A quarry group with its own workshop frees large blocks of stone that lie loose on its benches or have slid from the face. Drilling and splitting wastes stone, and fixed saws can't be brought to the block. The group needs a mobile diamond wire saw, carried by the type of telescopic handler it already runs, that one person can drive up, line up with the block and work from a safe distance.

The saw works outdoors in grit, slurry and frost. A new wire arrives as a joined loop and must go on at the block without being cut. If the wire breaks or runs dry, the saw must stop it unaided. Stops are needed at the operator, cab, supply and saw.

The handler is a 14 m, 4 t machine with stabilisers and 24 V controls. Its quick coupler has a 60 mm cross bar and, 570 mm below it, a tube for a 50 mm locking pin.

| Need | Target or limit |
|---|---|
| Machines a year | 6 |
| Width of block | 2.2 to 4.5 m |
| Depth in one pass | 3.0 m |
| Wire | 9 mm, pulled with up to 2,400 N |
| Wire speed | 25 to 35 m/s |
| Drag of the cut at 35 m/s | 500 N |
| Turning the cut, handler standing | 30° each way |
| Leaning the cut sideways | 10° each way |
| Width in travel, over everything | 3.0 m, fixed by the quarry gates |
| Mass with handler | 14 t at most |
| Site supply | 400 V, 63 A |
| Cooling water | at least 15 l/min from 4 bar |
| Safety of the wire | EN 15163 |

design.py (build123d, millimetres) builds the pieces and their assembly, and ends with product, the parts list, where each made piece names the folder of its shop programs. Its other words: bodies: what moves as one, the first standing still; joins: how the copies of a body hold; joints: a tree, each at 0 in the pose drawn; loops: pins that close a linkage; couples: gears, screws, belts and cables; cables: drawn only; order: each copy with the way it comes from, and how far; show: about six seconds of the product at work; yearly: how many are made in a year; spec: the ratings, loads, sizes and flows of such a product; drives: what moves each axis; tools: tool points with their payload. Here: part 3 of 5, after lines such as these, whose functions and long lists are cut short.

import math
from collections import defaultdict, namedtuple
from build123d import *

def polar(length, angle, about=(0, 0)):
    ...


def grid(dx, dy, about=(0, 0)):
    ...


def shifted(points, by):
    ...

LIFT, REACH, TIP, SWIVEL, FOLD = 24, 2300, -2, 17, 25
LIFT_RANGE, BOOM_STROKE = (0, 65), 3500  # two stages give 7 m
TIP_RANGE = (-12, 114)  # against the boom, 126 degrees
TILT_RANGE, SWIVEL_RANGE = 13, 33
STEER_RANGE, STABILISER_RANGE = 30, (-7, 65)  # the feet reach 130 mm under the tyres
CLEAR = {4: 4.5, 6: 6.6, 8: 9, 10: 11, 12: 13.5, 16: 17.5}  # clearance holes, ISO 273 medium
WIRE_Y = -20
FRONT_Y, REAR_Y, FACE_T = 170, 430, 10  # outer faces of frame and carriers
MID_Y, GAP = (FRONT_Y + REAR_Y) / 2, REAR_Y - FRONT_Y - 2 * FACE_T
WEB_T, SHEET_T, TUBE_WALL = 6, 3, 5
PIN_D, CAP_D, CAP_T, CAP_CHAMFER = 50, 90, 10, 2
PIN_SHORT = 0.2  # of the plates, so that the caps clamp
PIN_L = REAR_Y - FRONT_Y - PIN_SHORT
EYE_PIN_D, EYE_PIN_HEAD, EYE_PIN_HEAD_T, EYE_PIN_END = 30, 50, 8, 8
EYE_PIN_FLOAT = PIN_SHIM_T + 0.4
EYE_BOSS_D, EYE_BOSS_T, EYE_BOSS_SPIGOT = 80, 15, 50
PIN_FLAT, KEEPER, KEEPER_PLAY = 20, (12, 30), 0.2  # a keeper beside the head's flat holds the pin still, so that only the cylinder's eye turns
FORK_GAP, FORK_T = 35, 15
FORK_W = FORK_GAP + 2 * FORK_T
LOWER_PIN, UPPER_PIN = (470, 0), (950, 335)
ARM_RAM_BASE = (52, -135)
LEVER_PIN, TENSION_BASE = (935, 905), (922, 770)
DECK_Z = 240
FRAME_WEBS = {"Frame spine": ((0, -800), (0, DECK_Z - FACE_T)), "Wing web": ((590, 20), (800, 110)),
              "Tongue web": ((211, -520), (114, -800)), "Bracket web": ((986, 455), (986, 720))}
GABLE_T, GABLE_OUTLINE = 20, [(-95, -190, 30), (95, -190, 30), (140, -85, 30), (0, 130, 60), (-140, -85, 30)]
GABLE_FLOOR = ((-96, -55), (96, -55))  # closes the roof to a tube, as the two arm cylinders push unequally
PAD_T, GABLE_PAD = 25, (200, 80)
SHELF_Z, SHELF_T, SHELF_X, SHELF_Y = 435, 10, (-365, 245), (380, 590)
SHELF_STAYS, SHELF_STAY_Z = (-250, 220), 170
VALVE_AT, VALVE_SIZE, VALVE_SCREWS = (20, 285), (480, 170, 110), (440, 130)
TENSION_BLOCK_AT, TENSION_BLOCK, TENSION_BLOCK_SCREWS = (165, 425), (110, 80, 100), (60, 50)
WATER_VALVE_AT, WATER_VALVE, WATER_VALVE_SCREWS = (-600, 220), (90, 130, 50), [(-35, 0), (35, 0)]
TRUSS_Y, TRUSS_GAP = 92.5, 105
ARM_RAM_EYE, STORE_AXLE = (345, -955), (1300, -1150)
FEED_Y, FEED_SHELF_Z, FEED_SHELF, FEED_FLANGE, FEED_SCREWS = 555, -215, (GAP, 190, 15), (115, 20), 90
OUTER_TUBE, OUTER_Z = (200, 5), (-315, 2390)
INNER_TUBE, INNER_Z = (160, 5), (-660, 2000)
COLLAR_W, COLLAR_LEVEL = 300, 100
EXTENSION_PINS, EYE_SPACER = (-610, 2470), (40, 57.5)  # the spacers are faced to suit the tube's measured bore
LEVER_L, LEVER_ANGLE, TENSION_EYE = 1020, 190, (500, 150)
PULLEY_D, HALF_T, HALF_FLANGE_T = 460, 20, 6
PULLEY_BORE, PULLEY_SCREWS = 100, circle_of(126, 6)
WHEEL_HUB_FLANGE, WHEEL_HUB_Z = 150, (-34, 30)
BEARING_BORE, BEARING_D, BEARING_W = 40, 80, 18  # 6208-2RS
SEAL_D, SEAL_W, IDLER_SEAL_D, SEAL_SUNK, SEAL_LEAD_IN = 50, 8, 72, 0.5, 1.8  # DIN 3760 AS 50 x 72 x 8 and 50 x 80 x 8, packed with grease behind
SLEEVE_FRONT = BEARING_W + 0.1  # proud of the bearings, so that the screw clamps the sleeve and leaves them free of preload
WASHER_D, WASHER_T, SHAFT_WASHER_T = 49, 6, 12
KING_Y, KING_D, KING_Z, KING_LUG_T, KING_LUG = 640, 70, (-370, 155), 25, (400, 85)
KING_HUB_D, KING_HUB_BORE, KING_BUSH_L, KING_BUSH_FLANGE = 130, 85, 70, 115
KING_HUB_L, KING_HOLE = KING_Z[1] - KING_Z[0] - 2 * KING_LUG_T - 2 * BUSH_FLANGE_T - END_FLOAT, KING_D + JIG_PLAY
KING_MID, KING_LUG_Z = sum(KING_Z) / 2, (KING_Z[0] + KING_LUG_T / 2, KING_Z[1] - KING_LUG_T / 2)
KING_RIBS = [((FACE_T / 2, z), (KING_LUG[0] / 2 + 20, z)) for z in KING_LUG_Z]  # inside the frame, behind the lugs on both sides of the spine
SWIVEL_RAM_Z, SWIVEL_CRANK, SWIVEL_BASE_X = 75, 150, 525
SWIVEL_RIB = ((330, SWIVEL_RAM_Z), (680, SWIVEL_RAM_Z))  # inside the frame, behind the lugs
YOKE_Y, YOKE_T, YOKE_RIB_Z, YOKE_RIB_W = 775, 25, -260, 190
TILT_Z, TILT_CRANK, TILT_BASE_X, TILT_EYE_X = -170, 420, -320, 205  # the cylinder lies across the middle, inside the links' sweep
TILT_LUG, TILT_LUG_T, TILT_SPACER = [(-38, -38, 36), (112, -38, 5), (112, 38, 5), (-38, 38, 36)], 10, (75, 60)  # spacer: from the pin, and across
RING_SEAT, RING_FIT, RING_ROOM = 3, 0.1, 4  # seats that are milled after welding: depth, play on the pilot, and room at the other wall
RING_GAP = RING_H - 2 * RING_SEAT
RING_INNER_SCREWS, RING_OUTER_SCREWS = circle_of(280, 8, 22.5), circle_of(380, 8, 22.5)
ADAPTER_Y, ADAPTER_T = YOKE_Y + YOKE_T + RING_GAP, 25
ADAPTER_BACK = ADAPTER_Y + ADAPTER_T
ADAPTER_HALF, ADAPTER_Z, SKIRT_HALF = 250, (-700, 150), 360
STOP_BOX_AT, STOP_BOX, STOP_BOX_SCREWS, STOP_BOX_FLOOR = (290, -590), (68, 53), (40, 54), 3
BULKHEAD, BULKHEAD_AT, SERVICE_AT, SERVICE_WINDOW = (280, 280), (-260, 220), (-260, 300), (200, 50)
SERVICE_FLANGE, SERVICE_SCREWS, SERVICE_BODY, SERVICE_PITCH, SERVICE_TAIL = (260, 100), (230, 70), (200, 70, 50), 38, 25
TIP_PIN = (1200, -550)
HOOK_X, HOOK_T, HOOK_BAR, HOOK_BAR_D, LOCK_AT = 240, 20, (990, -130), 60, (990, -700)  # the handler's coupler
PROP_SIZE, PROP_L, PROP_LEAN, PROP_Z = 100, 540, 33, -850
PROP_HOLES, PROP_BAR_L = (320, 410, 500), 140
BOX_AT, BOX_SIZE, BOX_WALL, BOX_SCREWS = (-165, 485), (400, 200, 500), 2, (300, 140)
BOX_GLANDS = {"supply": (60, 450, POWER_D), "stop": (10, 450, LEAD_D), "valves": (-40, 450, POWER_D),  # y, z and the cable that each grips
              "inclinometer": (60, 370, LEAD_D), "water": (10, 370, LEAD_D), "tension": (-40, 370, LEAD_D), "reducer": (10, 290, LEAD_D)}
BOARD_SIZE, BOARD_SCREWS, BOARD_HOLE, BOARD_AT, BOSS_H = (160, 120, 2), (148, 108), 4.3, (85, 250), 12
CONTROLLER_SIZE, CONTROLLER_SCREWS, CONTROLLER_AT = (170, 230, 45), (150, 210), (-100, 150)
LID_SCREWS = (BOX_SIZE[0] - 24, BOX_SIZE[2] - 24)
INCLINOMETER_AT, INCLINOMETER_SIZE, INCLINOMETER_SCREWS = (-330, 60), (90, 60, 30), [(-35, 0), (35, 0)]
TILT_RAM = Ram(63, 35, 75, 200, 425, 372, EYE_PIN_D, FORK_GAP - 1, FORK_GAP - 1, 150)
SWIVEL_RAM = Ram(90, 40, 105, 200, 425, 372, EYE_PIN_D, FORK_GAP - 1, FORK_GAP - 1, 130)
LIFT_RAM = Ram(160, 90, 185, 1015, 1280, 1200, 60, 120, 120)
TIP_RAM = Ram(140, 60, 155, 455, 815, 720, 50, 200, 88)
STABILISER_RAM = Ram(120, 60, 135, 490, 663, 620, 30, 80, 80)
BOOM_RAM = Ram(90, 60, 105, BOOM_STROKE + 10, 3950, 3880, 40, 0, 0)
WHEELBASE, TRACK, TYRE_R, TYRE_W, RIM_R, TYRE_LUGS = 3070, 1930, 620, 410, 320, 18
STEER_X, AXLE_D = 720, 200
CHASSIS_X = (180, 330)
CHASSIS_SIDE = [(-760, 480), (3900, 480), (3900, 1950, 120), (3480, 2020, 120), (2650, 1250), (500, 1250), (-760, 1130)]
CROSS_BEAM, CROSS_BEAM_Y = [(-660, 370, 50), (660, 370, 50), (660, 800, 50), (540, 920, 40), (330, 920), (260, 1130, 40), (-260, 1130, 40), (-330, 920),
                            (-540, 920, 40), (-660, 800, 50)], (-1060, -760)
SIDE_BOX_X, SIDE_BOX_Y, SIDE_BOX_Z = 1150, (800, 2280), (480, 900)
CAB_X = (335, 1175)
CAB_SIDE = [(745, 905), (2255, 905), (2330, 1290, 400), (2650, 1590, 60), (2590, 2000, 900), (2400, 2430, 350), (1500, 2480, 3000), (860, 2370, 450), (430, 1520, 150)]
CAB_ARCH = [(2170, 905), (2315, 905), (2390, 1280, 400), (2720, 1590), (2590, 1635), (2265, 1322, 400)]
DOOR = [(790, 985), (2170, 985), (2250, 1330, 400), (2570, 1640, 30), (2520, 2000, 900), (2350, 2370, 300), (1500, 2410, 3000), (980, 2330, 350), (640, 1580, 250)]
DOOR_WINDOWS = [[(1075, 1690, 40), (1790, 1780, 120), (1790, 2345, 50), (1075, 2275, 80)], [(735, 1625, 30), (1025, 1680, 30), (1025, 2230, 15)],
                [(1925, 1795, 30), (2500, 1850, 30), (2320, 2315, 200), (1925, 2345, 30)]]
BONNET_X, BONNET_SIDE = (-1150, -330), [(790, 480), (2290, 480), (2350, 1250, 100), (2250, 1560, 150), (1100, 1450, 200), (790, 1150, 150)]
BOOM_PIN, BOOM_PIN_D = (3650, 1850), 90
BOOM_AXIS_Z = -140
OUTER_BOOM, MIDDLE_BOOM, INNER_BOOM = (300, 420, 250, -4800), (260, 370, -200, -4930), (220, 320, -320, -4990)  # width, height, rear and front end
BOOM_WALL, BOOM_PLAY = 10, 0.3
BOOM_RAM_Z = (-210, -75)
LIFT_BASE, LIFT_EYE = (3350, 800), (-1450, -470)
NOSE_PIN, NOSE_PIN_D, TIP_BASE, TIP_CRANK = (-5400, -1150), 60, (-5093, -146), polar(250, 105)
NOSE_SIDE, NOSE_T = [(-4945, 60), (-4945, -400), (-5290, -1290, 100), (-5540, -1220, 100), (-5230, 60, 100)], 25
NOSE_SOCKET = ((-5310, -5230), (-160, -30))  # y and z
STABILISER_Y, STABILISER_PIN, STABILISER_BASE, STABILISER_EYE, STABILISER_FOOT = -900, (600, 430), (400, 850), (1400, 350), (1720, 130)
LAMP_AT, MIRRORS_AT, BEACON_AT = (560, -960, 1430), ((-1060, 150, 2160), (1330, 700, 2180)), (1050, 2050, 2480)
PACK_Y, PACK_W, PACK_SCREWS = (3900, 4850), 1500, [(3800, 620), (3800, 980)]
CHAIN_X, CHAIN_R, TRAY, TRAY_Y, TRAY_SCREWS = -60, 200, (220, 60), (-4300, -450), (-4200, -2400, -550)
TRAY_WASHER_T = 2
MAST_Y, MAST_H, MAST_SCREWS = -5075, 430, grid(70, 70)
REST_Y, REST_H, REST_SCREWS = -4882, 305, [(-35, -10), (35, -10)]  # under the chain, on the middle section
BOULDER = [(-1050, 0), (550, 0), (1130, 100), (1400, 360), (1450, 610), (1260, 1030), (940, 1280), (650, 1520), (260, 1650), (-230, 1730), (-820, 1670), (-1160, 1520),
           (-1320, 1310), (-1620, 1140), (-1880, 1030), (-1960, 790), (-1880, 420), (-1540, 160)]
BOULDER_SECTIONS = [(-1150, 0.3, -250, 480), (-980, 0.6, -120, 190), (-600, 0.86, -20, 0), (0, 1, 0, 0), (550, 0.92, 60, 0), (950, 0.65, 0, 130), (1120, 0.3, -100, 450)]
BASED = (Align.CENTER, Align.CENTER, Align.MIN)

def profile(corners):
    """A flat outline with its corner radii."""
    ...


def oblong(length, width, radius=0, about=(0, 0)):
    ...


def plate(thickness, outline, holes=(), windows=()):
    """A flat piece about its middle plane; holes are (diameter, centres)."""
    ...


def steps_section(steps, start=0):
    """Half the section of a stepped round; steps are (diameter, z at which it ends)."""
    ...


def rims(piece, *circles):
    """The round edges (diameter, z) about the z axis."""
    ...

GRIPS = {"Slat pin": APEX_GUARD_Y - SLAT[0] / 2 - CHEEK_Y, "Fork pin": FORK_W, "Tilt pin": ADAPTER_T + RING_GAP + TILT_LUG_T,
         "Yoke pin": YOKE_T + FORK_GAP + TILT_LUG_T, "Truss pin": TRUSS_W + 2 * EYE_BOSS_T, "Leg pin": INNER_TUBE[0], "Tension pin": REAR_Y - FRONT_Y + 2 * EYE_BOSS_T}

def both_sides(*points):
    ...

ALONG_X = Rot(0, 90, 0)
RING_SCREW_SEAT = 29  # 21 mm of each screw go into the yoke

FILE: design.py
def make_stop_box():
    size, height = STOP_BOX
    with BuildPart() as box:
        extrude(profile(oblong(size, size, 5)), amount=height)
        with Locations(*[(x, y, height) for x, y in grid(*STOP_BOX_SCREWS)]):
            CounterBoreHole(CLEAR[4] / 2, 4, height - STOP_BOX_FLOOR)
    return box.part


def box_bosses():
    """Size of thread and centre (x, z) of each tapped boss on the box's front wall."""
    return [(4, p) for p in grid(*BOARD_SCREWS, BOARD_AT)] + [(6, p) for p in grid(*CONTROLLER_SCREWS, CONTROLLER_AT)]


def make_control_box():
    width, depth, height = BOX_SIZE
    wall = -depth / 2 + BOX_WALL
    with BuildPart() as box:
        Box(width, depth, height, align=BASED)
        fillet(box.edges().filter_by(Axis.Y), 5)
        with Locations((0, BOX_WALL, height / 2)):
            Box(width - 2 * BOX_WALL, depth, height - 2 * BOX_WALL, mode=Mode.SUBTRACT)
        for size, (x, z) in box_bosses():
            with Locations(Location((x, wall, z), (-90, 0, 0))):
                Cylinder(size, BOSS_H, align=BASED)
                Cylinder(size / 2, BOSS_H, align=BASED, mode=Mode.SUBTRACT)
        with Locations(*[Location((x, depth / 2, z), (90, 0, 0)) for x, z in grid(*LID_SCREWS, (0, height / 2))]):
            Box(21, 21, 18, align=BASED)
            Cylinder(6 / 2, 18, align=BASED, mode=Mode.SUBTRACT)
        with Locations(*grid(*BOX_SCREWS)):
            Cylinder(10, 20, align=BASED)
            Cylinder(8 / 2, 18, align=BASED, mode=Mode.SUBTRACT)
        for y, z, cable in BOX_GLANDS.values():
            with Locations(Location((width / 2 - BOX_WALL, y, z), (0, 90, 0))):
                Cylinder(cable / 2 + 8, 26, align=BASED)
                Cylinder(cable / 2, 26, align=BASED, mode=Mode.SUBTRACT)
    return box.part


LID_T = 4


def make_box_lid():
    return plate(LID_T, oblong(BOX_SIZE[0], BOX_SIZE[2], 5), [(CLEAR[6], grid(*LID_SCREWS))])


def sealed_module(size, screws):
    """A potted module on a 6 mm foot plate, with a plug on its top."""
    length, width, height = size
    with BuildPart() as module:
        Box(length, width, 6, align=BASED)
        Box(length - 40, width - 8, height, align=BASED)
        fillet(module.edges().filter_by(Axis.Z), 3)
        with Locations((0, -width / 4, height)):
            Box(length / 3, width / 5, 12, align=BASED)
        with Locations(*screws):
            Hole(CLEAR[6] / 2)
    return module.part


def make_controller():
    return sealed_module(CONTROLLER_SIZE, grid(*CONTROLLER_SCREWS))


def make_inclinometer():
    return sealed_module(INCLINOMETER_SIZE, INCLINOMETER_SCREWS)


def make_water_valve():
    return sealed_module(WATER_VALVE, WATER_VALVE_SCREWS)


# ======== The handler, bought whole, and the power pack

def slab(outline, x0, x1):
    """A side view (y, z), drawn out from x0 to x1."""
    with BuildPart() as piece:
        extrude(Plane.YZ.offset(min(x0, x1)) * profile(outline), amount=abs(x1 - x0))
    return piece.part


def front_slab(outline, y0, y1):
    with BuildPart() as piece:
        extrude(Plane.XZ.offset(-y1) * profile(outline), amount=y1 - y0)
    return piece.part


def block(x, y, z, radius=0):
    with BuildPart() as piece:
        with Locations((sum(x) / 2, sum(y) / 2, sum(z) / 2)):
            Box(abs(x[1] - x[0]), abs(y[1] - y[0]), abs(z[1] - z[0]))
        if radius:
            fillet(piece.edges(), radius)
    return piece.part


def bar(start, end, diameter):
    way = Vector(end) - Vector(start)
    return Solid.make_cylinder(diameter / 2, way.length, Plane(start, z_dir=way))


def cross_pin(at, diameter, half):
    return bar((-half, *at), (half, *at), diameter)


def shrunk(outline, by):
    """The face of a side view, smaller all round."""
    with BuildSketch() as face:
        add(profile(outline))
        offset(amount=-by)
    return face.sketch


def make_chassis():
    inner, outer = CHASSIS_X
    with BuildPart() as chassis:
        add(slab(CHASSIS_SIDE, -outer, outer))
        add(block((-inner, inner), (-700, 3850), (560, 2100)), mode=Mode.SUBTRACT)
        add(block((-inner, inner), (3850, 3900), (1300, 2100)), mode=Mode.SUBTRACT)
        add(front_slab(CROSS_BEAM, *CROSS_BEAM_Y))
        add(block((outer, SIDE_BOX_X), SIDE_BOX_Y, SIDE_BOX_Z))
        add(block((SIDE_BOX_X - 170, SIDE_BOX_X), (SIDE_BOX_Y[0] + 60, 1500), (700, SIDE_BOX_Z[1])), mode=Mode.SUBTRACT)  # step
        add(bar((SIDE_BOX_X - 5, 2060, 810), (SIDE_BOX_X + 12, 2060, 810), 50))  # filler cap
        add(block((SIDE_BOX_X - 6, SIDE_BOX_X), (1560, 1568), SIDE_BOX_Z), mode=Mode.SUBTRACT)  # seam of the tank
        add(cross_pin(BOOM_PIN, BOOM_PIN_D, outer))
        add(cross_pin(LIFT_BASE, LIFT_RAM.pin, outer))
        for side in (-1, 1):
            add(block((side * 340, side * 700), (STABILISER_Y - 81, STABILISER_Y + 81), (300, 1000)), mode=Mode.SUBTRACT)
            for (x, z), diameter in ((STABILISER_PIN, 50), (STABILISER_BASE, STABILISER_RAM.pin)):
                add(bar((side * x, CROSS_BEAM_Y[0] - 10, z), (side * x, STABILISER_Y + 100, z), diameter))
            for y, z in PACK_SCREWS:
                add(bar((side * outer, y, z), (side * (outer - 40), y, z), 16), mode=Mode.SUBTRACT)
        for y in (0, WHEELBASE):
            add(cross_pin((y, TYRE_R), AXLE_D + 40, outer), mode=Mode.SUBTRACT)
    return chassis.part


def make_axle():
    with BuildPart() as axle:
        add(cross_pin((0, 0), AXLE_D, STEER_X - 130))
        add(cross_pin((0, 0), AXLE_D + 40, CHASSIS_X[1]))
        for side in (-1, 1):
            add(block((side * (STEER_X - 150), side * (STEER_X + 40)), (-45, 45), (-150, 150)))
            add(block((side * (STEER_X - 100), side * (STEER_X + 40)), (-45, 45), (-110.2, 110.2)), mode=Mode.SUBTRACT)
            add(bar((side * STEER_X, 0, -150), (side * STEER_X, 0, 150), 60))
    return axle.part


WHEEL_X = TRACK / 2 - STEER_X


def make_knuckle():
    """Steering knuckle with its spindle and mudguard; +x points to the wheel."""
    guard = TYRE_R + 45
    with BuildPart() as knuckle:
        Cylinder(75, 220)
        revolve(ALONG_X * steps_section([(160, WHEEL_X - 40), (120, WHEEL_X + 40), (160, WHEEL_X + 60)]), Axis.X)
        Hole(30.1)
        with BuildSketch(Plane.YZ.offset(WHEEL_X - TYRE_W / 2 - 45)):
            Circle(guard + 25)
            Circle(guard, mode=Mode.SUBTRACT)
            Polygon((0, 0), polar(2 * guard, 48), polar(2 * guard, 132), align=None, mode=Mode.INTERSECT)
        extrude(amount=TYRE_W + 45)
        add(bar((70, 0, 60), (70, 0, 230), 30))
        add(bar((75, 0, 215), (0, 0, 260), 30))
        add(bar((10, 0, 245), (10, 0, guard + 10), 30))
    return knuckle.part


def make_wheel():
    half = TYRE_W / 2 - 30
    section = [(60.1, -39.8), (130, -39.8), (150, 20), (RIM_R - 45, 30), (RIM_R - 15, 0), (RIM_R - 15, -half), (RIM_R, -half), (RIM_R, half), (RIM_R - 15, half),
               (RIM_R - 30, 70), (170, 60), (120, 75), (105, 150), (0, 150), (0, 61), (81, 61), (81, 39.8), (60.1, 39.8)]
    with BuildPart() as wheel:
        revolve(Plane.XZ * profile(section), Axis.Z)
        with BuildSketch(Plane.XY.offset(50)):
            with PolarLocations(145, 8):
                RegularPolygon(18, 6)
        extrude(amount=45)
    return wheel.part


def make_tyre():
    half, crown = TYRE_W / 2, TYRE_R - 35
    section = [(RIM_R, 30 - half), (RIM_R + 90, -half, 100), (TYRE_R, -half, 70), (TYRE_R, half, 70), (RIM_R + 90, half, 100), (RIM_R, half - 30)]
    with BuildPart() as tyre:
        revolve(Plane.XZ * profile(section), Axis.Z)
        with PolarLocations(0, TYRE_LUGS, 180 / TYRE_LUGS):
            for side in (-1, 1):
                with Locations(Rot(0, 0, side * 90 / TYRE_LUGS) * Pos(crown + 50, 0, side * 150) * Rot(side * 30, 0, 0)):
                    Box(100, 95, 270, mode=Mode.SUBTRACT)  # the gaps between the lugs
    return tyre.part


CAB_WALL, GLASS_T = 25, 8


def make_cab():
    near, far = CAB_X
    with BuildPart() as cab:
        add(slab(CAB_SIDE, near, far))
        fillet(cab.edges().filter_by(lambda e: e.bounding_box().size.X < 1), 18)
        add(slab(CAB_ARCH, far - 300, far + 25))
        extrude(Plane.YZ.offset(near + CAB_WALL) * shrunk(CAB_SIDE, CAB_WALL), amount=far - near - 2 * CAB_WALL, mode=Mode.SUBTRACT)
        for window in DOOR_WINDOWS:
            add(slab(window, near - 1, far + 1), mode=Mode.SUBTRACT)
        for y, z in (((300, 1000), (1600, 2310)), ((2350, 2800), (1850, 2300)), ((1150, 1900), (2300, 2600))):  # screen, rear window, roof light
            add(front_slab(oblong(far - near - 120, z[1] - z[0], 40, ((near + far) / 2, sum(z) / 2)), *y) - slab([(760, 1500), (2450, 1500), (2450, 2000), (2330, 2330), (1000, 2250)], 0, 2000),
                mode=Mode.SUBTRACT)
        add(block((near - 5, near + 5), (900, 2100), (950, 1200)))  # mounting rail
        add(bar(BEACON_AT, (*BEACON_AT[:2], BEACON_AT[2] - 45), 120))
    return cab.part


def make_cab_glass():
    near, far = CAB_X
    with BuildPart() as glass:
        for inset, mode in ((CAB_WALL, Mode.ADD), (CAB_WALL + GLASS_T, Mode.SUBTRACT)):
            extrude(Plane.YZ.offset(near + inset) * shrunk(CAB_SIDE, inset), amount=far - near - 2 * inset, mode=mode)
        add(block(CAB_X, (0, 3000), (0, 1480)), mode=Mode.SUBTRACT)
    return glass.part


def make_cab_door():
    skin = CAB_X[1]
    with BuildPart() as door:
        add(slab(DOOR, skin, skin + 20))
        for window in DOOR_WINDOWS:
            add(slab(window, skin, skin + 20), mode=Mode.SUBTRACT)
        add(block((skin + 10, skin + 20), (1850, 1865), (900, 2500)), mode=Mode.SUBTRACT)  # shut line
        add(slab([(790, 1500, 25), (1010, 1560, 40), (1010, 1400, 50), (880, 1400, 40)], skin + 6, skin + 20), mode=Mode.SUBTRACT)  # handle
        add(slab([(1020, 1150), (1500, 1380), (2350, 1600), (1500, 1405), (1020, 1185)], skin + 12, skin + 20), mode=Mode.SUBTRACT)  # swage
    return door.part


def make_seat():
    middle, floor = sum(CAB_X) / 2, CAB_SIDE[0][1] + CAB_WALL
    with BuildPart() as seat:
        add(slab([(900, floor), (2050, floor), (2050, 1350), (2130, 2050, 50), (2010, 2070, 50), (1900, 1420, 60), (1450, 1440, 50), (1450, 1300), (1600, 1250),
                  (1600, floor + 20), (1000, floor + 20), (950, 1580, 40), (700, 1560, 40)], middle - 240, middle + 240))
        add(bar((middle, 900, 1500), (middle, 1150, 1720), 50))
        with Locations(Location((middle, 1150, 1720), (-48, 0, 0))):
            Torus(170, 16)
            Box(340, 50, 20)
    return seat.part


def make_bonnet():
    with BuildPart() as bonnet:
        add(slab(BONNET_SIDE, *BONNET_X))
        fillet(bonnet.faces().sort_by(Axis.X)[0].edges(), 70)
        for k in range(7):
            add(block((BONNET_X[0], BONNET_X[0] + 15), (1300, 2100), (800 + 70 * k, 835 + 70 * k)), mode=Mode.SUBTRACT)
    return bonnet.part


LAMP_SIZE = (230, 120, 150)


def make_headlamp():
    """On its stalk, which stands behind the origin."""
    x, y, z = LAMP_SIZE
    high = LAMP_AT[2] - CROSS_BEAM[4][1]
    with BuildPart() as lamp:
        add(block((-x / 2, x / 2), (-y / 2, y / 2), (high - z / 2, high + z / 2), 25))
        add(bar((0, 175, 20), (0, 20, high - 40), 35))
        add(block((-35, 35), (145, 200), (0, 40)))
    return lamp.part


def make_lamp_glass():
    x, _, z = LAMP_SIZE
    return plate(10, oblong(x - 50, z - 50, 15))


def make_right_mirrors():
    x, y, z = MIRRORS_AT[0]
    with BuildPart() as mirrors:
        add(block((-CHASSIS_X[1] - 50, -CHASSIS_X[1]), (y + 500, y + 580), (1150, 1240)))
        add(bar((-CHASSIS_X[1] - 30, y + 540, 1210), (x, y, z - 480), 28))
        add(block((x - 25, x + 25), (y - 25, y + 25), (z - 510, z)))
        add(block((x - 85, x + 85), (y - 40, y + 40), (z - 90, z + 110), 25))
        add(block((x - 85, x + 85), (y - 40, y + 40), (z - 440, z - 180), 25))
    return mirrors.part


def make_left_mirror():
    x, y, z = MIRRORS_AT[1]
    with BuildPart() as mirror_:
        add(block((x - 80, x + 80), (y - 40, y + 40), (z - 130, z + 130), 25))
        add(block((x - 12, x + 12), (y - 12, y + 12), (z, z + 190)))
        add(bar((x, y, z + 178), (CAB_X[1] + 35, 1300, z + 178), 22))
        add(block((CAB_X[1] + 20, CAB_X[1] + 55), (1270, 1330), (z + 155, z + 200)))
    return mirror_.part


def make_beacon():
    with BuildPart() as beacon:
        Cylinder(55, 130, align=BASED)
        fillet(rims(beacon, (110, 130)), 40)
    return beacon.part


def make_stabiliser():
    """Leg and foot, about the middle plane; x runs outward and y up."""
    (x0, z0), (x1, z1) = STABILISER_PIN, STABILISER_FOOT
    with BuildPart() as leg:
        extrude(profile([(x0 - 75, z0 - 55, 55), (x1, z1 - 75), (x1 + 40, z1 + 60), (STABILISER_EYE[0] + 60, STABILISER_EYE[1] + 55, 40), (STABILISER_EYE[0] - 70, STABILISER_EYE[1] + 55, 30),
                         (x0 + 550, z0 - 50), (x0 - 45, z0 + 75, 55)]), amount=80, both=True)
        extrude(profile([(x0 + 60, z0 + 30), (x1 - 150, z1 + 110), (x1 - 150, z0 + 200), (x0 + 60, z0 + 200)]), amount=70, both=True, mode=Mode.SUBTRACT)
        extrude(profile([(x1 - 210, 0), (x1 + 175, 0), (x1 + 175, 35), (x1 + 60, z1 + 100, 40), (x1 - 70, z1 + 100, 40), (x1 - 210, 35)]), amount=150, both=True)
        with Locations(STABILISER_EYE):
            Cylinder(STABILISER_RAM.pin / 2, 170)
        with Locations(*[(*STABILISER_EYE, side * 84) for side in (-1, 1)]):
            Cylinder(STABILISER_RAM.pin, 12)  # the pin's heads
        with Locations(STABILISER_PIN):
            Hole(25.1)
    return leg.part

def boom_tube(size, wall=BOOM_WALL, span=None):
    width, height, *ends = size
    rear, front = span or ends
    with BuildPart() as tube:
        with BuildSketch(Plane.XZ.offset(-rear)):
            with Locations((0, BOOM_AXIS_Z)):
                RectangleRounded(width, height, 30)
                if wall:
                    RectangleRounded(width - 2 * wall, height - 2 * wall, 20, mode=Mode.SUBTRACT)
        extrude(amount=rear - front)
    return tube.part


def wear_pads(around, within, span):
    """The pads that fill the room between two sections, less the running play."""
    return boom_tube((within[0], within[1]), 0, span) - boom_tube((around[0], around[1]), 0, span)


def play(size, change):
    return size[0] + change, size[1] + change


def make_outer_boom():
    width, height, rear, front = OUTER_BOOM
    low, top = BOOM_AXIS_Z - height / 2, BOOM_AXIS_Z + height / 2
    with BuildPart() as boom:
        add(boom_tube(OUTER_BOOM))
        add(wear_pads(play(MIDDLE_BOOM, 2 * BOOM_PLAY), play(OUTER_BOOM, -BOOM_WALL), (front + 150, front)))
        add(wear_pads(play(OUTER_BOOM, -BOOM_WALL), play(OUTER_BOOM, 30), (front + 110, front)))  # collar
        add(boom_tube(play(OUTER_BOOM, -BOOM_WALL), 0, (rear, rear - 60)))
        add(cross_pin((0, 0), 135, CHASSIS_X[0] - 0.5))
        add(cross_pin((0, 0), BOOM_PIN_D + 0.2, CHASSIS_X[0]), mode=Mode.SUBTRACT)
        for side in (-1, 1):
            add(slab([(LIFT_EYE[0] - 300, low + 5), (LIFT_EYE[0], LIFT_EYE[1] - 100, 60), (LIFT_EYE[0] + 300, low + 5)], side * 100, side * 120))
        add(cross_pin(LIFT_EYE, LIFT_RAM.pin, 120))
        add(bar((width / 2 - 5, front + 420, top - 40), (width / 2 + 110, front + 420, top - 40), 230))  # length and angle sensor's reel
        add(slab([(front + 350, top - 170, 15), (front + 490, top - 170, 15), (front + 470, low + 20, 25), (front + 410, low + 20, 25)], width / 2 - 5, width / 2 + 25))  # sensor's cover
        add(block((CHAIN_X - 70, CHAIN_X + 70), TRAY_Y, (top - 5, top + 20)))  # rail for the tray
        for y in TRAY_SCREWS:
            add(bar((CHAIN_X, y, top + 20), (CHAIN_X, y, top - 2), 10), mode=Mode.SUBTRACT)
    return boom.part


def ram_wall(size, rams):
    """The rear wall of a section, with the holes of the cylinders that pass it."""
    rear = size[2]
    with BuildPart() as wall:
        add(boom_tube(play(size, -BOOM_WALL), 0, (rear, rear - 30)))
        for z, diameter in rams:
            add(bar((0, rear, z), (0, rear - 30, z), diameter), mode=Mode.SUBTRACT)
    return wall.part


REST_Z = BOOM_AXIS_Z + MIDDLE_BOOM[1] / 2 + 20


def make_middle_boom():
    _, _, rear, front = MIDDLE_BOOM
    with BuildPart() as boom:
        add(boom_tube(MIDDLE_BOOM))
        add(wear_pads(play(MIDDLE_BOOM, -BOOM_WALL), play(OUTER_BOOM, -2 * BOOM_WALL - 8 * BOOM_PLAY), (rear, rear - 150)))
        add(wear_pads(play(INNER_BOOM, 2 * BOOM_PLAY), play(MIDDLE_BOOM, -BOOM_WALL), (front + 150, front)))
        add(wear_pads(play(MIDDLE_BOOM, -BOOM_WALL), play(MIDDLE_BOOM, 40), (front + 100, front)))
        add(ram_wall(MIDDLE_BOOM, [(BOOM_RAM_Z[0], BOOM_RAM.tube)]))
        for x, y in REST_SCREWS:
            add(bar((CHAIN_X + x, REST_Y + y, REST_Z), (CHAIN_X + x, REST_Y + y, REST_Z - 20), 10), mode=Mode.SUBTRACT)
    return boom.part


MAST_Z = NOSE_SIDE[0][1]


def make_inner_boom():
    width, _, rear, front = INNER_BOOM
    half = width / 2
    with BuildPart() as boom:
        add(boom_tube(INNER_BOOM))
        add(wear_pads(play(INNER_BOOM, -BOOM_WALL), play(MIDDLE_BOOM, -2 * BOOM_WALL - 8 * BOOM_PLAY), (rear, rear - 150)))
        add(ram_wall(INNER_BOOM, [(BOOM_RAM_Z[0], BOOM_RAM.tube + 4), (BOOM_RAM_Z[1], BOOM_RAM.tube)]))
        for side in (-1, 1):
            add(slab(NOSE_SIDE, side * (half - 5), side * (half - 5 + NOSE_T)))
        add(slab([(-4945, -290), (-4945, -400), (-5210, -1084), (-5228, -1077), (-4965, -396), (-4965, -290)], -half, half))
        add(block((-half, half), (-5150, -4945), (MAST_Z - 45, MAST_Z)))
        add(block((-half, half), (NOSE_SOCKET[0][1], NOSE_SOCKET[0][1] + 12), NOSE_SOCKET[1]))  # bridge for the socket
        add(cross_pin(NOSE_PIN, NOSE_PIN_D, half + 60))
        add(cross_pin(TIP_BASE, TIP_RAM.pin, half))
        for x, y in MAST_SCREWS:
            add(bar((CHAIN_X + x, MAST_Y + y, MAST_Z), (CHAIN_X + x, MAST_Y + y, MAST_Z - 20), 10), mode=Mode.SUBTRACT)
    return boom.part


def make_nose_socket():
    return block((-45, 45), *NOSE_SOCKET, 15)


def make_coupler():
    """The handler's quick coupler, in the head's sizes."""
    crank = (TIP_PIN[0] + TIP_CRANK[0], TIP_PIN[1] + TIP_CRANK[1])
    (y, top), (_, low) = HOOK_BAR, LOCK_AT
    inner = INNER_BOOM[0] / 2 - 4.5 + NOSE_T
    with BuildPart() as coupler:
        add(cross_pin(HOOK_BAR, HOOK_BAR_D, HOOK_X + 90))
        add(cross_pin(LOCK_AT, 90, HOOK_X - HOOK_T / 2 - 1))
        for side in (-1, 1):
            add(slab([(y - 55, top + 50, 40), (y - 55, low - 55, 40), (y + 70, low - 55, 60), (TIP_PIN[0] + 130, TIP_PIN[1] - 30, 70), (y + 50, top + 50, 40)],
                     side * inner, side * (inner + 30)))
            add(slab([(y - 25, top), (y - 25, low), (y + 25, low), (crank[0] + 65, crank[1], 45), (y + 25, top)], side * 82, side * 102))
        add(cross_pin(crank, TIP_RAM.pin, 102))
        add(cross_pin(TIP_PIN, NOSE_PIN_D + 0.2, HOOK_X), mode=Mode.SUBTRACT)
        add(cross_pin(LOCK_AT, PIN_D, HOOK_X), mode=Mode.SUBTRACT)
    return coupler.part


PACK_CHEEK_T, INLET_PLUGS, INLET_PLUG_Z = 20, (130, 260), 1400
STOP_AT = (PACK_W / 2, PACK_Y[0] + 600, 1600)
CAB_STOP_AT = (CAB_X[0] + CAB_WALL, 1350, 1420)


def make_power_pack():
    (front, rear), half, side_x = PACK_Y, PACK_W / 2, CHASSIS_X[1]
    with BuildPart() as pack:
        add(block((-half, half), (front, rear), (560, 1250), 12))  # tank, motor and pump
        add(block((0, half), (front + 350, rear - 100), (1230, 2250), 12))  # switch cabinet, behind the cab
        add(block((360, half), (front + 20, front + 360), (1480, 1930), 12))  # inlet box
        for y in INLET_PLUGS:
            add(bar((half - 70, front + y, 1490), (half - 70, front + y, INLET_PLUG_Z), 60))
        for y, z, diameter in ((190, 1740, 90), (480, 2020, 45), (600, 2020, 30), (700, 2020, 30), (720, STOP_AT[2], 30)):  # selector, main switch, lamps, reset button
            add(bar((half - 5, front + y, z), (half + 20, front + y, z), diameter))
        add(block((half - 40, half - 34), (front + 20, front + 26), (1480, 1930)), mode=Mode.SUBTRACT)  # seam of the inlet box's lid
        for k in range(8):
            add(block((half - 12, half), (front + 350, rear - 120), (720 + 45 * k, 745 + 45 * k)), mode=Mode.SUBTRACT)
        for side in (-1, 1):
            add(block((side * side_x, side * (side_x + PACK_CHEEK_T)), (front - 170, front + 20), (575, 1030)))
        for y, z in PACK_SCREWS:
            add(cross_pin((y, z), CLEAR[16], half), mode=Mode.SUBTRACT)
    return pack.part


def make_stop_button():
    with BuildPart() as button:
        revolve(steps_section([(30, 22), (40, 40)]), Axis.Z)
        fillet(rims(button, (40, 40)), 8)
    return button.part


def make_boulder():
    with BuildPart() as boulder:
        for y, size, dx, dz in BOULDER_SECTIONS:
            with BuildSketch(Plane.XZ.offset(-y)):
                Polygon(*[(dx + size * x, dz + size * z) for x, z in BOULDER], align=None)
        loft(ruled=True)
    return boulder.part


# ======== Where each copy goes, what holds it, and the order of assembly

OUT, IN, REAR, FRONT, UP, DOWN = (1, 0, 0), (-1, 0, 0), (0, 1, 0), (0, -1, 0), (0, 0, 1), (0, 0, -1)
places, bodies = defaultdict(list), defaultdict(list)
joins, joints, loops, couples, drives = [], [], [], [], []


def times(way, length):
    return tuple(length * v for v in way)


def plus(point, way, length):
    return tuple(p + length * v for p, v in zip(point, way))


def xz(point, y):
    return point[0], y, point[1]


class Link:
    """A body and the frame that its pieces are placed in. Side -1 mirrors the layout of the right side."""

    def __init__(self, body, frame, side=1, local=Location()):
        self.body, self.frame, self.side, self.local = body, frame, side, local

    def about(self, origin=(0, 0), turn=0, body=None, y=0):
        return Link(body or self.body, self.frame, self.side, self.local * Pos(*xz(origin, y)) * Rot(0, -turn, 0))

    def sided(self, side):
        return Link(self.body, self.frame, side, self.local)

    def point(self, at):
        x, y, z = (self.local * Pos(*at)).position
        return (self.frame * Pos(self.side * x, y, z)).position

    def way(self, way):
        return self.point(way) - self.point((0, 0, 0))

    def put(self, piece, at=(0, 0, 0), z=UP, x=None, flip="y"):
        """flip: the piece's axis of symmetry, which turns round on the left side."""
        x = x or (REAR if z[0] else OUT)
        plane = Plane(self.point(at), self.way(x) * (self.side if flip == "x" else 1), self.way(z) * (self.side if flip == "z" else 1))
        places[piece].append(Location(plane))
        bodies[self.body].append(f"{piece}-{len(places[piece])}")
        return bodies[self.body][-1]

    def plate(self, piece, y, at=(0, 0), turn=0):
        return self.put(piece, xz(at, y), FRONT, xz(polar(1, turn), 0), "z")

    def web(self, piece, ends, y=MID_Y):
        (x0, z0), (x1, z1) = ends
        along = math.degrees(math.atan2(z1 - z0, x1 - x0))
        return self.put(piece, ((x0 + x1) / 2, y, (z0 + z1) / 2), xz(polar(1, along + 90), 0), xz(polar(1, along), 0), "z")

    def rib(self, piece, at, way=REAR):
        """A plate across x, with its outline's x toward the rear or the front and its y up."""
        return self.put(piece, at, OUT if way == REAR else IN, way, "z")

    def joint(self, name, kind, on, at, axis, span=None, **more):
        axis = self.way(axis) * (self.side if kind == "hinge" else 1)
        joints.append({"name": name, "type": kind, "on": on.body, "moves": self.body, "at": self.point(at), "axis": axis, **({"range": span} if span else {}), **more})
        return name

    def loop(self, other, at, axis):
        loops.append({"between": [self.body, other.body], "at": self.point(at), "axis": self.way(axis)})


class Group:
    """Steps of assembly; ways are given in the link's frame."""

    def __init__(self, name, link):
        self.name, self.link, self.steps = name, link, []

    def add(self, what, way=None, travel=400, path=None, **held):
        if isinstance(what, Group):
            self.steps.append({"group": what.name, "steps": what.steps})
        copies = ["@" + what.name] if isinstance(what, Group) else what if isinstance(what, list) else [what]
        move = {"path": [self.link.way(p) for p in path]} if path else {"from": self.link.way(way), "travel": travel} if way else {}
        self.steps.append({"put": copies, **move})
        joins.extend([copy, other, how] for how, others in held.items() for copy in copies for other in others)
        return what

    def screws(self, link, name, seats, way, travel=150):
        self.steps.append({"put": [link.put(name, seat, way) for seat in seats], "from": link.way(way), "travel": travel})

    def pivot(self, link, centre, way=FRONT, pin="Link pin", length=PIN_L):
        """A pin between two caps."""
        self.steps.append({"put": [link.put(pin, centre, way)], "from": link.way(way), "travel": length + 200})
        for end in (way, times(way, -1)):
            self.steps.append({"put": [link.put("Pin cap", plus(centre, end, (length + PIN_SHORT) / 2), end)], "from": link.way(end), "travel": 100})
            self.screws(link, "Cap screw", [plus(centre, end, (length + PIN_SHORT) / 2 + CAP_T)], end)

    def pin_bosses(self, link, plate_, y, *centres):
        way = REAR if y > MID_Y else FRONT
        self.add([link.put("Pin boss", xz(centre, y), way) for centre in centres], way, 100, weld=[plate_])

    def eye_boss(self, link, plate_, at, way):
        return self.add(link.put("Eye boss", at, way), way, 20, weld=[plate_])

    def keeper(self, link, lug, seat):
        at, way, flat = seat
        middle = plus(plus(at, way, EYE_PIN_HEAD_T / 2), flat, PIN_FLAT + KEEPER_PLAY + KEEPER[0] / 2)
        self.steps.append({"put": [copy := link.put("Pin keeper", middle, way, flat)], "from": link.way(way), "travel": 20})
        joins.append([copy, lug, "weld"])

    def eye_pin(self, link, pin, head_seat, aside=None):
        """A headed pin with its shim and ring; aside is the way that these come where they have no room behind."""
        seat, way, flat = head_seat
        back = times(way, -1)
        self.steps.append({"put": [copy := link.put(pin, seat, way, flat)], "from": link.way(way), "travel": GRIPS[pin] + 100})
        clip = link.put("Retaining ring", plus(seat, back, GRIPS[pin] + EYE_PIN_FLOAT + 0.05), back)
        moves = [times(back, EYE_PIN_END + 1), aside] if aside else [times(back, 100)]
        self.steps.append({"put": [link.put("Pin shim", plus(seat, back, GRIPS[pin]), back)], "path": [link.way(m) for m in moves]})
        self.steps.append({"put": [clip], "path": [link.way(m) for m in moves]})
        joins.append([clip, copy, "snap"])

    def bushes(self, link, hub, kind, centre, way, length, diameter, nipple):
        for end in (way, times(way, -1)):
            self.steps.append({"put": [copy := link.put(f"{kind} bush", plus(centre, end, length / 2), end)], "from": link.way(end), "travel": 150})
            joins.append([copy, hub, "press"])
        self.screws(link, "Grease nipple", [plus(centre, nipple, diameter / 2)], nipple)


def drive(joint, by, peak, speed, brake=True):
    """Rated at nine tenths of what the pressure limit gives; a cylinder's brake is its load-holding valve."""
    drives.append({"joint": joint, "by": by, "rated": round(0.9 * peak), "peak": round(peak), "speed": speed, "brake": brake})


# Newtons either way, set by the port limits of each valve section (250 bar at most), and the shortest lever over the joint's range, in metres.
# Each holding valve has a relief of its own at 1.3 times the limit, so a leg that is set down gives at 18 and 13 kN; its rods would buckle at 49 and 33 kN.
THRUST = {"arm": 75000, "tilt": 53000, "swivel": 125000, "tension": 55000, "feed": 14000, "extension": 10000}
LEAST_LEVER = {"arm": 0.273, "tilt": 0.389, "swivel": 0.121, "tension": 0.12, "feed": 1, "extension": 1}
PEAK = {name: thrust * LEAST_LEVER[name] for name, thrust in THRUST.items()}
HANDLER_BAR, MOTOR_BAR, MOTOR_CM3, WIRE_SPEED = 270, 350, 32, 40000


def handler_thrust(ram, pulls):
    return math.pi / 4 * (ram.bore ** 2 - pulls * ram.rod ** 2) * HANDLER_BAR / 10


def swinging_ram(name, piece, ram, on, base, moved, eye, axis):
    """A cylinder between two pins, both given in the frame of the link that it stands on."""
    way, length = tuple((Vector(eye) - Vector(base)).normalized()), math.dist(base, eye)
    barrel, rod = on.about(body=f"{name} barrel"), on.about(body=f"{name} rod")
    barrel.joint(f"{name} cylinder", "hinge", on, base, axis)
    rod.joint(f"{name} stroke", "slide", barrel, eye, way, [ram.closed - length, ram.closed + ram.stroke - length])
    rod.loop(moved, eye, axis)
    return [barrel.put(f"{piece} barrel", base, axis, way, "z"), rod.put(f"{piece} rod", plus(base, way, length - ram.closed), axis, way, "z")]


def seen_from(link, other, at):
    """A point of the other link, in this link's frame."""
    x, y, z = (link.frame.inverse() * Pos(other.point(at))).position
    return tuple((link.local.inverse() * Pos(link.side * x, y, z)).position)


# ---- The handler
chassis = Link("chassis", Location())
outer_boom = Link("outer boom", Pos(0, *BOOM_PIN) * Rot(-LIFT, 0, 0))
middle_boom = Link("middle boom", outer_boom.frame * Pos(0, -REACH / 2, 0))
inner_boom = Link("inner boom", outer_boom.frame * Pos(0, -REACH, 0))
adapter = Link("adapter", inner_boom.frame * Pos(0, *NOSE_PIN) * Rot(LIFT + TIP, 0, 0) * Pos(0, -TIP_PIN[0], -TIP_PIN[1]))
yoke = adapter.about(body="yoke")
frame = Link("frame", adapter.frame * Pos(0, KING_Y, 0) * Rot(0, 0, SWIVEL) * Pos(0, -KING_Y, 0))
SIDES = {"right": 1, "left": -1}  # as seen from the front

# Each cylinder pin: where its head bears, the way that the head faces, and the way that its flat faces
TILT_PIN_Z, SWIVEL_PIN_Y, GABLE_Y = TILT_Z - TILT_CRANK, KING_Y - SWIVEL_CRANK, TRUSS_Y - TRUSS_GAP / 2
COLLAR_Z = [OUTER_Z[0] - FACE_T - COLLAR_LEVEL / 2 - k * (FACE_T + COLLAR_LEVEL) for k in (0, 1)]
PIN_SEATS = {"tilt base": ((TILT_BASE_X, YOKE_Y + YOKE_T - TILT_LUG_T, TILT_PIN_Z), FRONT, UP),
             "tilt eye": ((TILT_EYE_X, YOKE_Y, TILT_PIN_Z), FRONT, UP),
             "swivel base": ((SWIVEL_BASE_X, SWIVEL_PIN_Y, SWIVEL_RAM_Z + FORK_W / 2), UP, OUT),
             "swivel eye": ((0, SWIVEL_PIN_Y, SWIVEL_RAM_Z + FORK_W / 2), UP, REAR),
             "arm base": (xz(ARM_RAM_BASE, GABLE_Y - GABLE_T), FRONT, UP),
             "arm eye": (xz(ARM_RAM_EYE, TRUSS_Y - GRIPS["Truss pin"] / 2), FRONT, UP),
             "tension base": (xz(TENSION_BASE, FRONT_Y - EYE_BOSS_T), FRONT, DOWN),
             "tension eye": (xz(TENSION_EYE, MID_Y - GRIPS["Truss pin"] / 2), FRONT, DOWN),
             "feed eye": ((FORK_W / 2, FEED_Y, COLLAR_Z[0]), OUT, FRONT),
             "extension base": ((INNER_TUBE[0] / 2, MID_Y, EXTENSION_PINS[1]), OUT, UP),
             "extension eye": ((INNER_TUBE[0] / 2, MID_Y, EXTENSION_PINS[0]), OUT, UP)}


def fit_handler():
    copies = [chassis.put(piece) for piece in ("Chassis", "Cab", "Cab glass", "Cab door", "Seat", "Bonnet", "Right mirrors", "Left mirror")]
    copies += [chassis.put("Beacon", BEACON_AT), chassis.put("Cab stop", CAB_STOP_AT, OUT), inner_boom.put("Nose socket")]
    for end, y in (("front", 0), ("rear", WHEELBASE)):
        copies.append(axle := chassis.put("Axle", (0, y, TYRE_R)))
        for hand, side in SIDES.items():
            knuckle = chassis.sided(side).about((STEER_X, TYRE_R), body=f"{hand} {end} knuckle", y=y)
            wheel = knuckle.about((WHEEL_X, 0), body=f"{hand} {end} wheel")
            copies += [hub := knuckle.put("Knuckle"), rim := wheel.put("Wheel", z=OUT, x=UP), wheel.put("Tyre", z=OUT, x=DOWN, flip="z")]
            drive(knuckle.joint(f"{hand} {end} steering", "hinge", chassis, (0, 0, 0), times(UP, side), [-STEER_RANGE, STEER_RANGE]), [axle, hub], 6000, 20, brake=False)
            drive(wheel.joint(f"{hand} {end} travel", "hinge", knuckle, (0, 0, 0), OUT), [hub, rim], 14000, 510)  # 20 km/h
    for hand, side in SIDES.items():
        half = chassis.sided(side)
        leg = half.about(body=f"{hand} stabiliser")
        ram = swinging_ram(f"{hand} stabiliser", "Stabiliser", STABILISER_RAM, half, xz(STABILISER_BASE, STABILISER_Y), leg, xz(STABILISER_EYE, STABILISER_Y), FRONT)
        drawn_in = {"telescope 1": -REACH / 2, "telescope 2": -REACH / 2}
        hinge = leg.joint(f"{hand} stabiliser", "hinge", chassis, xz(STABILISER_PIN, STABILISER_Y), FRONT, STABILISER_RANGE, after=drawn_in)
        drive(hinge, ram, 0.255 * handler_thrust(STABILISER_RAM, False), 12)
        x, y, z = LAMP_AT
        copies += [*ram, leg.plate("Stabiliser", STABILISER_Y), half.put("Headlamp", (x - 80, y, CROSS_BEAM[4][1]), flip="x"), half.plate("Lamp glass", y - LAMP_SIZE[1] / 2 - 5, (x - 80, z))]
    copies += [outer_boom.put("Outer boom"), middle_boom.put("Middle boom"), inner_boom.put("Inner boom"), adapter.put("Coupler")]
    ram = swinging_ram("lift", "Lift", LIFT_RAM, chassis, (0, *LIFT_BASE), outer_boom, seen_from(chassis, outer_boom, (0, *LIFT_EYE)), OUT)
    # Rated with the boom level; at 65 degrees the lever is 0.62 m and the load under half
    drive(outer_boom.joint("lift", "hinge", chassis, (0, 0, 0), IN, [v - LIFT for v in LIFT_RANGE]), ram, 1.07 * handler_thrust(LIFT_RAM, False), 5)
    copies += ram
    for name, on, moved, z, seat in (("telescope 1", outer_boom, middle_boom, BOOM_RAM_Z[0], OUTER_BOOM[2] - 60), ("telescope 2", middle_boom, inner_boom, BOOM_RAM_Z[1], MIDDLE_BOOM[2] - 30)):
        base = (0, seat - BOOM_RAM.closed, z)
        ram = [moved.put("Boom barrel", base, OUT, REAR), on.put("Boom rod", base, OUT, REAR)]
        drive(moved.joint(name, "slide", on, (0, 0, BOOM_AXIS_Z), FRONT, [-REACH / 2, BOOM_STROKE - REACH / 2]), ram, handler_thrust(BOOM_RAM, True), 200)
        copies += ram
    crank = (0, TIP_PIN[0] + TIP_CRANK[0], TIP_PIN[1] + TIP_CRANK[1])
    ram = swinging_ram("tip", "Tip", TIP_RAM, inner_boom, (0, *TIP_BASE), adapter, seen_from(inner_boom, adapter, crank), IN)
    drive(adapter.joint("tip", "hinge", inner_boom, (0, *TIP_PIN), OUT, [v - LIFT - TIP for v in TIP_RANGE]), ram, 0.11 * handler_thrust(TIP_RAM, True), 10)
    return copies + ram


TRAY_Z = BOOM_AXIS_Z + OUTER_BOOM[1] / 2 + 20


def fit_carrier_kit(machine):
    machine.add([chassis.put("Power pack"), chassis.put("Stop button", STOP_AT, OUT)], REAR, 600)
    for side in SIDES.values():
        machine.screws(chassis.sided(side), "Screw M16x50", [(CHASSIS_X[1] + PACK_CHEEK_T, y, z) for y, z in PACK_SCREWS], OUT)
    machine.link = outer_boom
    machine.add(outer_boom.put("Chain tray", (CHAIN_X, TRAY_Y[0], TRAY_Z), REAR, IN), UP)
    machine.add([outer_boom.put("Tray washer", (CHAIN_X, y, TRAY_Z + SHEET_T)) for y in TRAY_SCREWS], UP, 150)
    machine.screws(outer_boom, "Rail screw", [(CHAIN_X, y, TRAY_Z + SHEET_T + TRAY_WASHER_T) for y in TRAY_SCREWS], UP)
    for piece, boom, along, top, screws in (("Chain rest", middle_boom, REST_Y, REST_Z, REST_SCREWS), ("Chain mast", inner_boom, MAST_Y, MAST_Z, MAST_SCREWS)):
        machine.add(boom.put(piece, (CHAIN_X, along, top), OUT, REAR), UP)
        machine.screws(boom, "Screw M10x20", [(CHAIN_X + x, along + y, top + WEB_T) for x, y in screws], UP)


# ---- The wrist
def weld_yoke():
    g = Group("yoke", yoke)
    hub = g.add(yoke.put("Yoke hub", (0, KING_Y, KING_MID)))
    levels = [("Yoke crank", SWIVEL_RAM_Z + s * (FORK_GAP + FORK_T) / 2, UP) for s in (-1, 1)] + [("Yoke rib", YOKE_RIB_Z, DOWN)]
    ribs = [g.add(yoke.put(piece, (0, KING_Y, z)), way, weld=[hub]) for piece, z, way in levels]
    back = g.add(yoke.plate("Yoke plate", YOKE_Y + YOKE_T / 2, (0, TILT_Z)), REAR, weld=ribs)
    spacer = g.add(yoke.put("Yoke spacer", (TILT_EYE_X, YOKE_Y + YOKE_T, TILT_PIN_Z + TILT_SPACER[0]), REAR, UP), REAR, weld=[back])
    g.add(yoke.plate("Tilt lug", YOKE_Y + YOKE_T + FORK_GAP + TILT_LUG_T / 2, (TILT_EYE_X, TILT_PIN_Z), 90), REAR, weld=[spacer])
    g.keeper(yoke, back, PIN_SEATS["tilt eye"])
    g.keeper(yoke, ribs[1], PIN_SEATS["swivel eye"])
    g.bushes(yoke, hub, "Kingpin", (0, KING_Y, KING_MID), UP, KING_HUB_L, KING_HUB_D, IN)
    return g


WING_WAY, WING_FACES = (*polar(1, 180 - SWIVEL_RANGE), 0), (*polar(1, 90 - SWIVEL_RANGE), 0)


def on_wing(along, z, off=0):
    """A point over the wing's rear face."""
    return plus(plus((-SKIRT_HALF, ADAPTER_BACK, z), WING_WAY, along), WING_FACES, off)


def weld_adapter():
    g, base = Group("adapter", adapter), (TILT_BASE_X, TILT_PIN_Z)
    face = g.add(adapter.plate("Adapter plate", ADAPTER_Y + ADAPTER_T / 2))
    hooks = g.add([adapter.rib("Adapter hook", (x, 0, 0)) for x in (-HOOK_X, HOOK_X)], REAR, weld=[face])
    skirt = g.add(adapter.plate("Adapter skirt", ADAPTER_Y + ADAPTER_T / 2), DOWN, weld=[face, *hooks])
    lean = math.radians(PROP_LEAN)
    root, along = (0, ADAPTER_BACK, PROP_Z), (0, math.sin(lean), -math.cos(lean))
    prop = g.add(adapter.put("Parking prop", root, along, (0, math.cos(lean), math.sin(lean))), REAR, weld=[skirt])
    g.add(adapter.put("Prop bar", plus(root, along, PROP_HOLES[-1]), OUT), OUT, weld=[prop])
    g.add(adapter.put("Adapter wing", on_wing(0, 0, -FACE_T / 2), WING_FACES, WING_WAY), IN, weld=[skirt])
    g.add(adapter.plate("Bulkhead", ADAPTER_BACK + FACE_T / 2), REAR, weld=[face])
    g.add(adapter.plate("Tilt pad", ADAPTER_Y - PAD_T / 2, base), FRONT, weld=[skirt])
    spacer = g.add(adapter.put("Adapter spacer", (base[0], ADAPTER_Y, base[1] + TILT_SPACER[0]), FRONT), FRONT, weld=[skirt])
    lug = g.add(adapter.plate("Tilt lug", ADAPTER_Y - RING_GAP - TILT_LUG_T / 2, base, 90), FRONT, weld=[spacer])
    g.keeper(adapter, lug, PIN_SEATS["tilt base"])
    return g


SERVICE_Y = ADAPTER_BACK + FACE_T


def build_wrist():
    g, fork_y, ring_y = Group("wrist", adapter), YOKE_Y + YOKE_T + FORK_GAP / 2, YOKE_Y + YOKE_T - RING_SEAT
    g.add(weld_yoke())
    g.add([yoke.put("Slewing inner", (0, ring_y, TILT_Z), REAR), adapter.put("Slewing outer", (0, ring_y, TILT_Z), REAR)], REAR)
    g.screws(yoke, "Screw M16x50", [(x, ring_y + RING_SCREW_SEAT, TILT_Z + z) for x, z in RING_INNER_SCREWS], REAR)
    g.add(weld_adapter(), REAR)
    g.screws(adapter, "Screw M16x50", [(x, ADAPTER_BACK, TILT_Z + z) for x, z in RING_OUTER_SCREWS], REAR, 250)
    g.add(adapter.put("Service socket", xz(SERVICE_AT, SERVICE_Y), REAR, IN), REAR)
    g.screws(adapter, "Screw M10x20", [xz(p, SERVICE_Y + FACE_T) for p in grid(*SERVICE_SCREWS, SERVICE_AT)], REAR)
    g.add([adapter.put("Stop box", on_wing(*STOP_BOX_AT), WING_FACES, WING_WAY), adapter.put("Head stop", on_wing(*STOP_BOX_AT, STOP_BOX[1]), WING_FACES, WING_WAY)], WING_FACES, 150)
    g.add([adapter.put("Screw M4x10", on_wing(*p, STOP_BOX_FLOOR), WING_FACES, UP) for p in grid(*STOP_BOX_SCREWS, STOP_BOX_AT)], WING_FACES, 150)
    ram = swinging_ram("tilt", "Tilt", TILT_RAM, adapter, (TILT_BASE_X, fork_y, TILT_PIN_Z), yoke, (TILT_EYE_X, fork_y, TILT_PIN_Z), FRONT)
    g.add(ram, DOWN, 500)
    g.eye_pin(adapter, "Tilt pin", PIN_SEATS["tilt base"])
    g.eye_pin(yoke, "Yoke pin", PIN_SEATS["tilt eye"], times(DOWN, 450))
    drive(yoke.joint("side tilt", "hinge", adapter, (0, ring_y, TILT_Z), FRONT, [-TILT_RANGE, TILT_RANGE]), ram, PEAK["tilt"], 3)
    eye = (0, SWIVEL_PIN_Y, SWIVEL_RAM_Z)
    ram = swinging_ram("swivel", "Swivel", SWIVEL_RAM, frame, (SWIVEL_BASE_X, *eye[1:]), yoke, seen_from(frame, yoke, eye), DOWN)
    g.add(ram, FRONT)
    g.eye_pin(yoke, "Fork pin", PIN_SEATS["swivel eye"])
    drive(frame.joint("swivel", "hinge", yoke, (0, KING_Y, KING_MID), UP, [-SWIVEL_RANGE - SWIVEL, SWIVEL_RANGE - SWIVEL]), ram, PEAK["swivel"], 5)
    return g


# ---- The frame
def weld_frame():
    g, halves = Group("frame", frame), [frame.sided(side) for side in SIDES.values()]
    back = g.add(frame.plate("Frame back", REAR_Y - FACE_T / 2))
    bracket = g.add(frame.plate("Bracket plate", REAR_Y - FACE_T / 2), UP, weld=[back])
    bracket_web = g.add(frame.web("Bracket web", FRAME_WEBS["Bracket web"]), FRONT, weld=[bracket])
    webs = [frame.put("Frame deck", (0, 0, DECK_Z - FACE_T / 2)), frame.plate("Wing roof", MID_Y), frame.plate("Bracket roof", MID_Y),
            spine := frame.web("Frame spine", FRAME_WEBS["Frame spine"]), frame.web("Swivel rib", SWIVEL_RIB),
            *[half.web(piece, FRAME_WEBS[piece]) for half in halves for piece in ("Wing web", "Tongue web")]]
    for web in webs:
        g.add(web, FRONT, weld=[back])
    webs += [g.add(half.web("Kingpin rib", ends), FRONT, weld=[back, spine]) for half in halves for ends in KING_RIBS]
    front = g.add(frame.plate("Frame front", FRONT_Y + FACE_T / 2), FRONT, weld=webs)
    front_bracket = g.add(frame.plate("Bracket plate", FRONT_Y + FACE_T / 2), FRONT, weld=[front, bracket_web])
    for face, upper, y in ((front, front_bracket, FRONT_Y + FACE_T / 2), (back, bracket, REAR_Y - FACE_T / 2)):
        g.pin_bosses(frame, face, y, *both_sides(LOWER_PIN, UPPER_PIN))
        g.pin_bosses(frame, upper, y, LEVER_PIN)
    g.eye_boss(frame, bracket, xz(TENSION_BASE, REAR_Y), REAR)
    g.keeper(frame, g.eye_boss(frame, front_bracket, xz(TENSION_BASE, FRONT_Y), FRONT), PIN_SEATS["tension base"])
    g.add(frame.plate("Gable pad", FRONT_Y - PAD_T / 2, (0, ARM_RAM_BASE[1])), FRONT, weld=[front])
    roof = g.add(frame.plate("Gable roof", (GABLE_Y + FRONT_Y) / 2), FRONT, weld=[front])
    floor = g.add(frame.web("Gable floor", GABLE_FLOOR, (GABLE_Y + FRONT_Y) / 2), FRONT, weld=[front, roof])
    gable = g.add(frame.plate("Gable", GABLE_Y - GABLE_T / 2), FRONT, weld=[roof, floor])
    for half in halves:
        g.keeper(half, gable, PIN_SEATS["arm base"])
    for z, lug_z, inward in zip(KING_Z, KING_LUG_Z, (1, -1)):
        lug = g.add(frame.put("Kingpin lug", (0, KING_Y, lug_z)), REAR, weld=[back])
        g.add(frame.put("Kingpin gusset", (0, REAR_Y, z), times(IN, inward), REAR), REAR, weld=[back, lug])
    for way in (-1, 1):
        lug = g.add(frame.put("Swivel lug", (SWIVEL_BASE_X, REAR_Y, SWIVEL_RAM_Z + way * (FORK_GAP + FORK_T) / 2)), REAR, weld=[back])
    g.keeper(frame, lug, PIN_SEATS["swivel base"])
    stays = g.add([frame.rib("Shelf stay", (x, 0, 0)) for x in SHELF_STAYS], REAR, weld=[back])
    g.add(frame.put("Shelf", (0, 0, SHELF_Z - SHELF_T / 2)), UP, weld=stays)
    return g


control_box = frame.about((BOX_AT[0], SHELF_Z), y=BOX_AT[1])
BOSS_TOP = BOX_WALL + BOSS_H - BOX_SIZE[1] / 2


def fit_controls(head):
    g, depth, height = Group("control box", frame), BOX_SIZE[1], BOX_SIZE[2]
    g.add(control_box.put("Control box"))
    g.add(control_box.put("Controller", xz(CONTROLLER_AT, BOSS_TOP), REAR, IN), REAR)
    g.screws(control_box, "Screw M6x16", [xz(p, BOSS_TOP + 6) for p in grid(*CONTROLLER_SCREWS, CONTROLLER_AT)], REAR, 250)
    g.add(control_box.put("Stop board", xz(BOARD_AT, BOSS_TOP), REAR, IN), REAR)
    g.screws(control_box, "Screw M4x10", [xz(p, BOSS_TOP + BOARD_SIZE[2]) for p in grid(*BOARD_SCREWS, BOARD_AT)], REAR, 250)
    g.add(control_box.plate("Box lid", (depth + LID_T) / 2, (0, height / 2)), REAR)
    g.screws(control_box, "Screw M6x16", [xz(p, depth / 2 + LID_T) for p in grid(*LID_SCREWS, (0, height / 2))], REAR)
    head.add(g, UP, 600)
    head.screws(control_box, "Screw M8x25", [(x, y, -SHELF_T) for x, y in grid(*BOX_SCREWS)], DOWN, 40)
    head.add(frame.put("Tension block", (*TENSION_BLOCK_AT, SHELF_Z)), UP)
    head.screws(frame, "Screw M8x25", [(x, y, SHELF_Z - SHELF_T) for x, y in grid(*TENSION_BLOCK_SCREWS, TENSION_BLOCK_AT)], DOWN, 40)
    head.add(frame.put("Valve bank", (*VALVE_AT, DECK_Z)), UP, 800)
    head.screws(frame, "Screw M10x20", [(x, y, DECK_Z + FACE_T) for x, y in grid(*VALVE_SCREWS, VALVE_AT)], UP, 800)
    for module, centre, screws in (("Inclinometer", INCLINOMETER_AT, INCLINOMETER_SCREWS), ("Water valve", WATER_VALVE_AT, WATER_VALVE_SCREWS)):
        head.add(frame.put(module, xz(centre, REAR_Y), REAR, IN), REAR)
        head.screws(frame, "Screw M6x16", [xz(p, REAR_Y + 6) for p in shifted(screws, centre)], REAR, 400)


# ---- Pulleys and rollers
def build_wheel(name, wheel, hub_piece):
    """Hub, two halves and the liner between them; the link's origin is on the axle."""
    g, middle = Group(name, wheel), (0, WIRE_Y, 0)
    hub = g.add(wheel.put(hub_piece, middle, FRONT))
    g.add(wheel.put("Pulley half", middle, REAR), FRONT)
    liner = g.add(wheel.put("Pulley liner", middle, FRONT), FRONT)
    g.add(wheel.put("Pulley half", middle, FRONT), FRONT)
    g.screws(wheel, "Pulley screw", [xz(p, WIRE_Y - HALF_T) for p in PULLEY_SCREWS], FRONT)
    return g, hub, liner


liners = {}


def fit_idler(group, name, link, centre, path=None):
    axle = link.about(centre)
    wheel = axle.about(body=name)
    g, hub, liners[name] = build_wheel(name, wheel, "Idler hub")
    for y in (WIRE_Y + BEARING_W / 2, WIRE_Y - BEARING_W / 2):
        outer, _ = g.add([wheel.put("Bearing outer", (0, y, 0), FRONT), axle.put("Bearing inner", (0, y, 0), FRONT)], FRONT)
        joins.append([outer, hub, "press"])
    g.add(wheel.put("Bore circlip", (0, WIRE_Y - BEARING_W - 0.05, 0), FRONT), FRONT, snap=[hub])
    g.add(wheel.put("Idler seal", (0, WIRE_Y - WHEEL_HUB_Z[0] - SEAL_SUNK, 0), FRONT), REAR, press=[hub])
    g.add(axle.put("Axle sleeve", (0, WIRE_Y, 0), FRONT), REAR)
    group.add(g, FRONT, path=path)
    group.add(axle.put("Axle washer", (0, WIRE_Y - SLEEVE_FRONT, 0), FRONT), FRONT)
    group.screws(axle, "Axle screw", [(0, WIRE_Y - SLEEVE_FRONT - WASHER_T, 0)], FRONT, 250)
    group.add(wheel.put("Hub cap", (0, WIRE_Y - WHEEL_HUB_Z[1], 0), FRONT), FRONT, snap=[hub])
    wheel.joint(name, "hinge", link, (0, WIRE_Y, 0), times(FRONT, link.side))
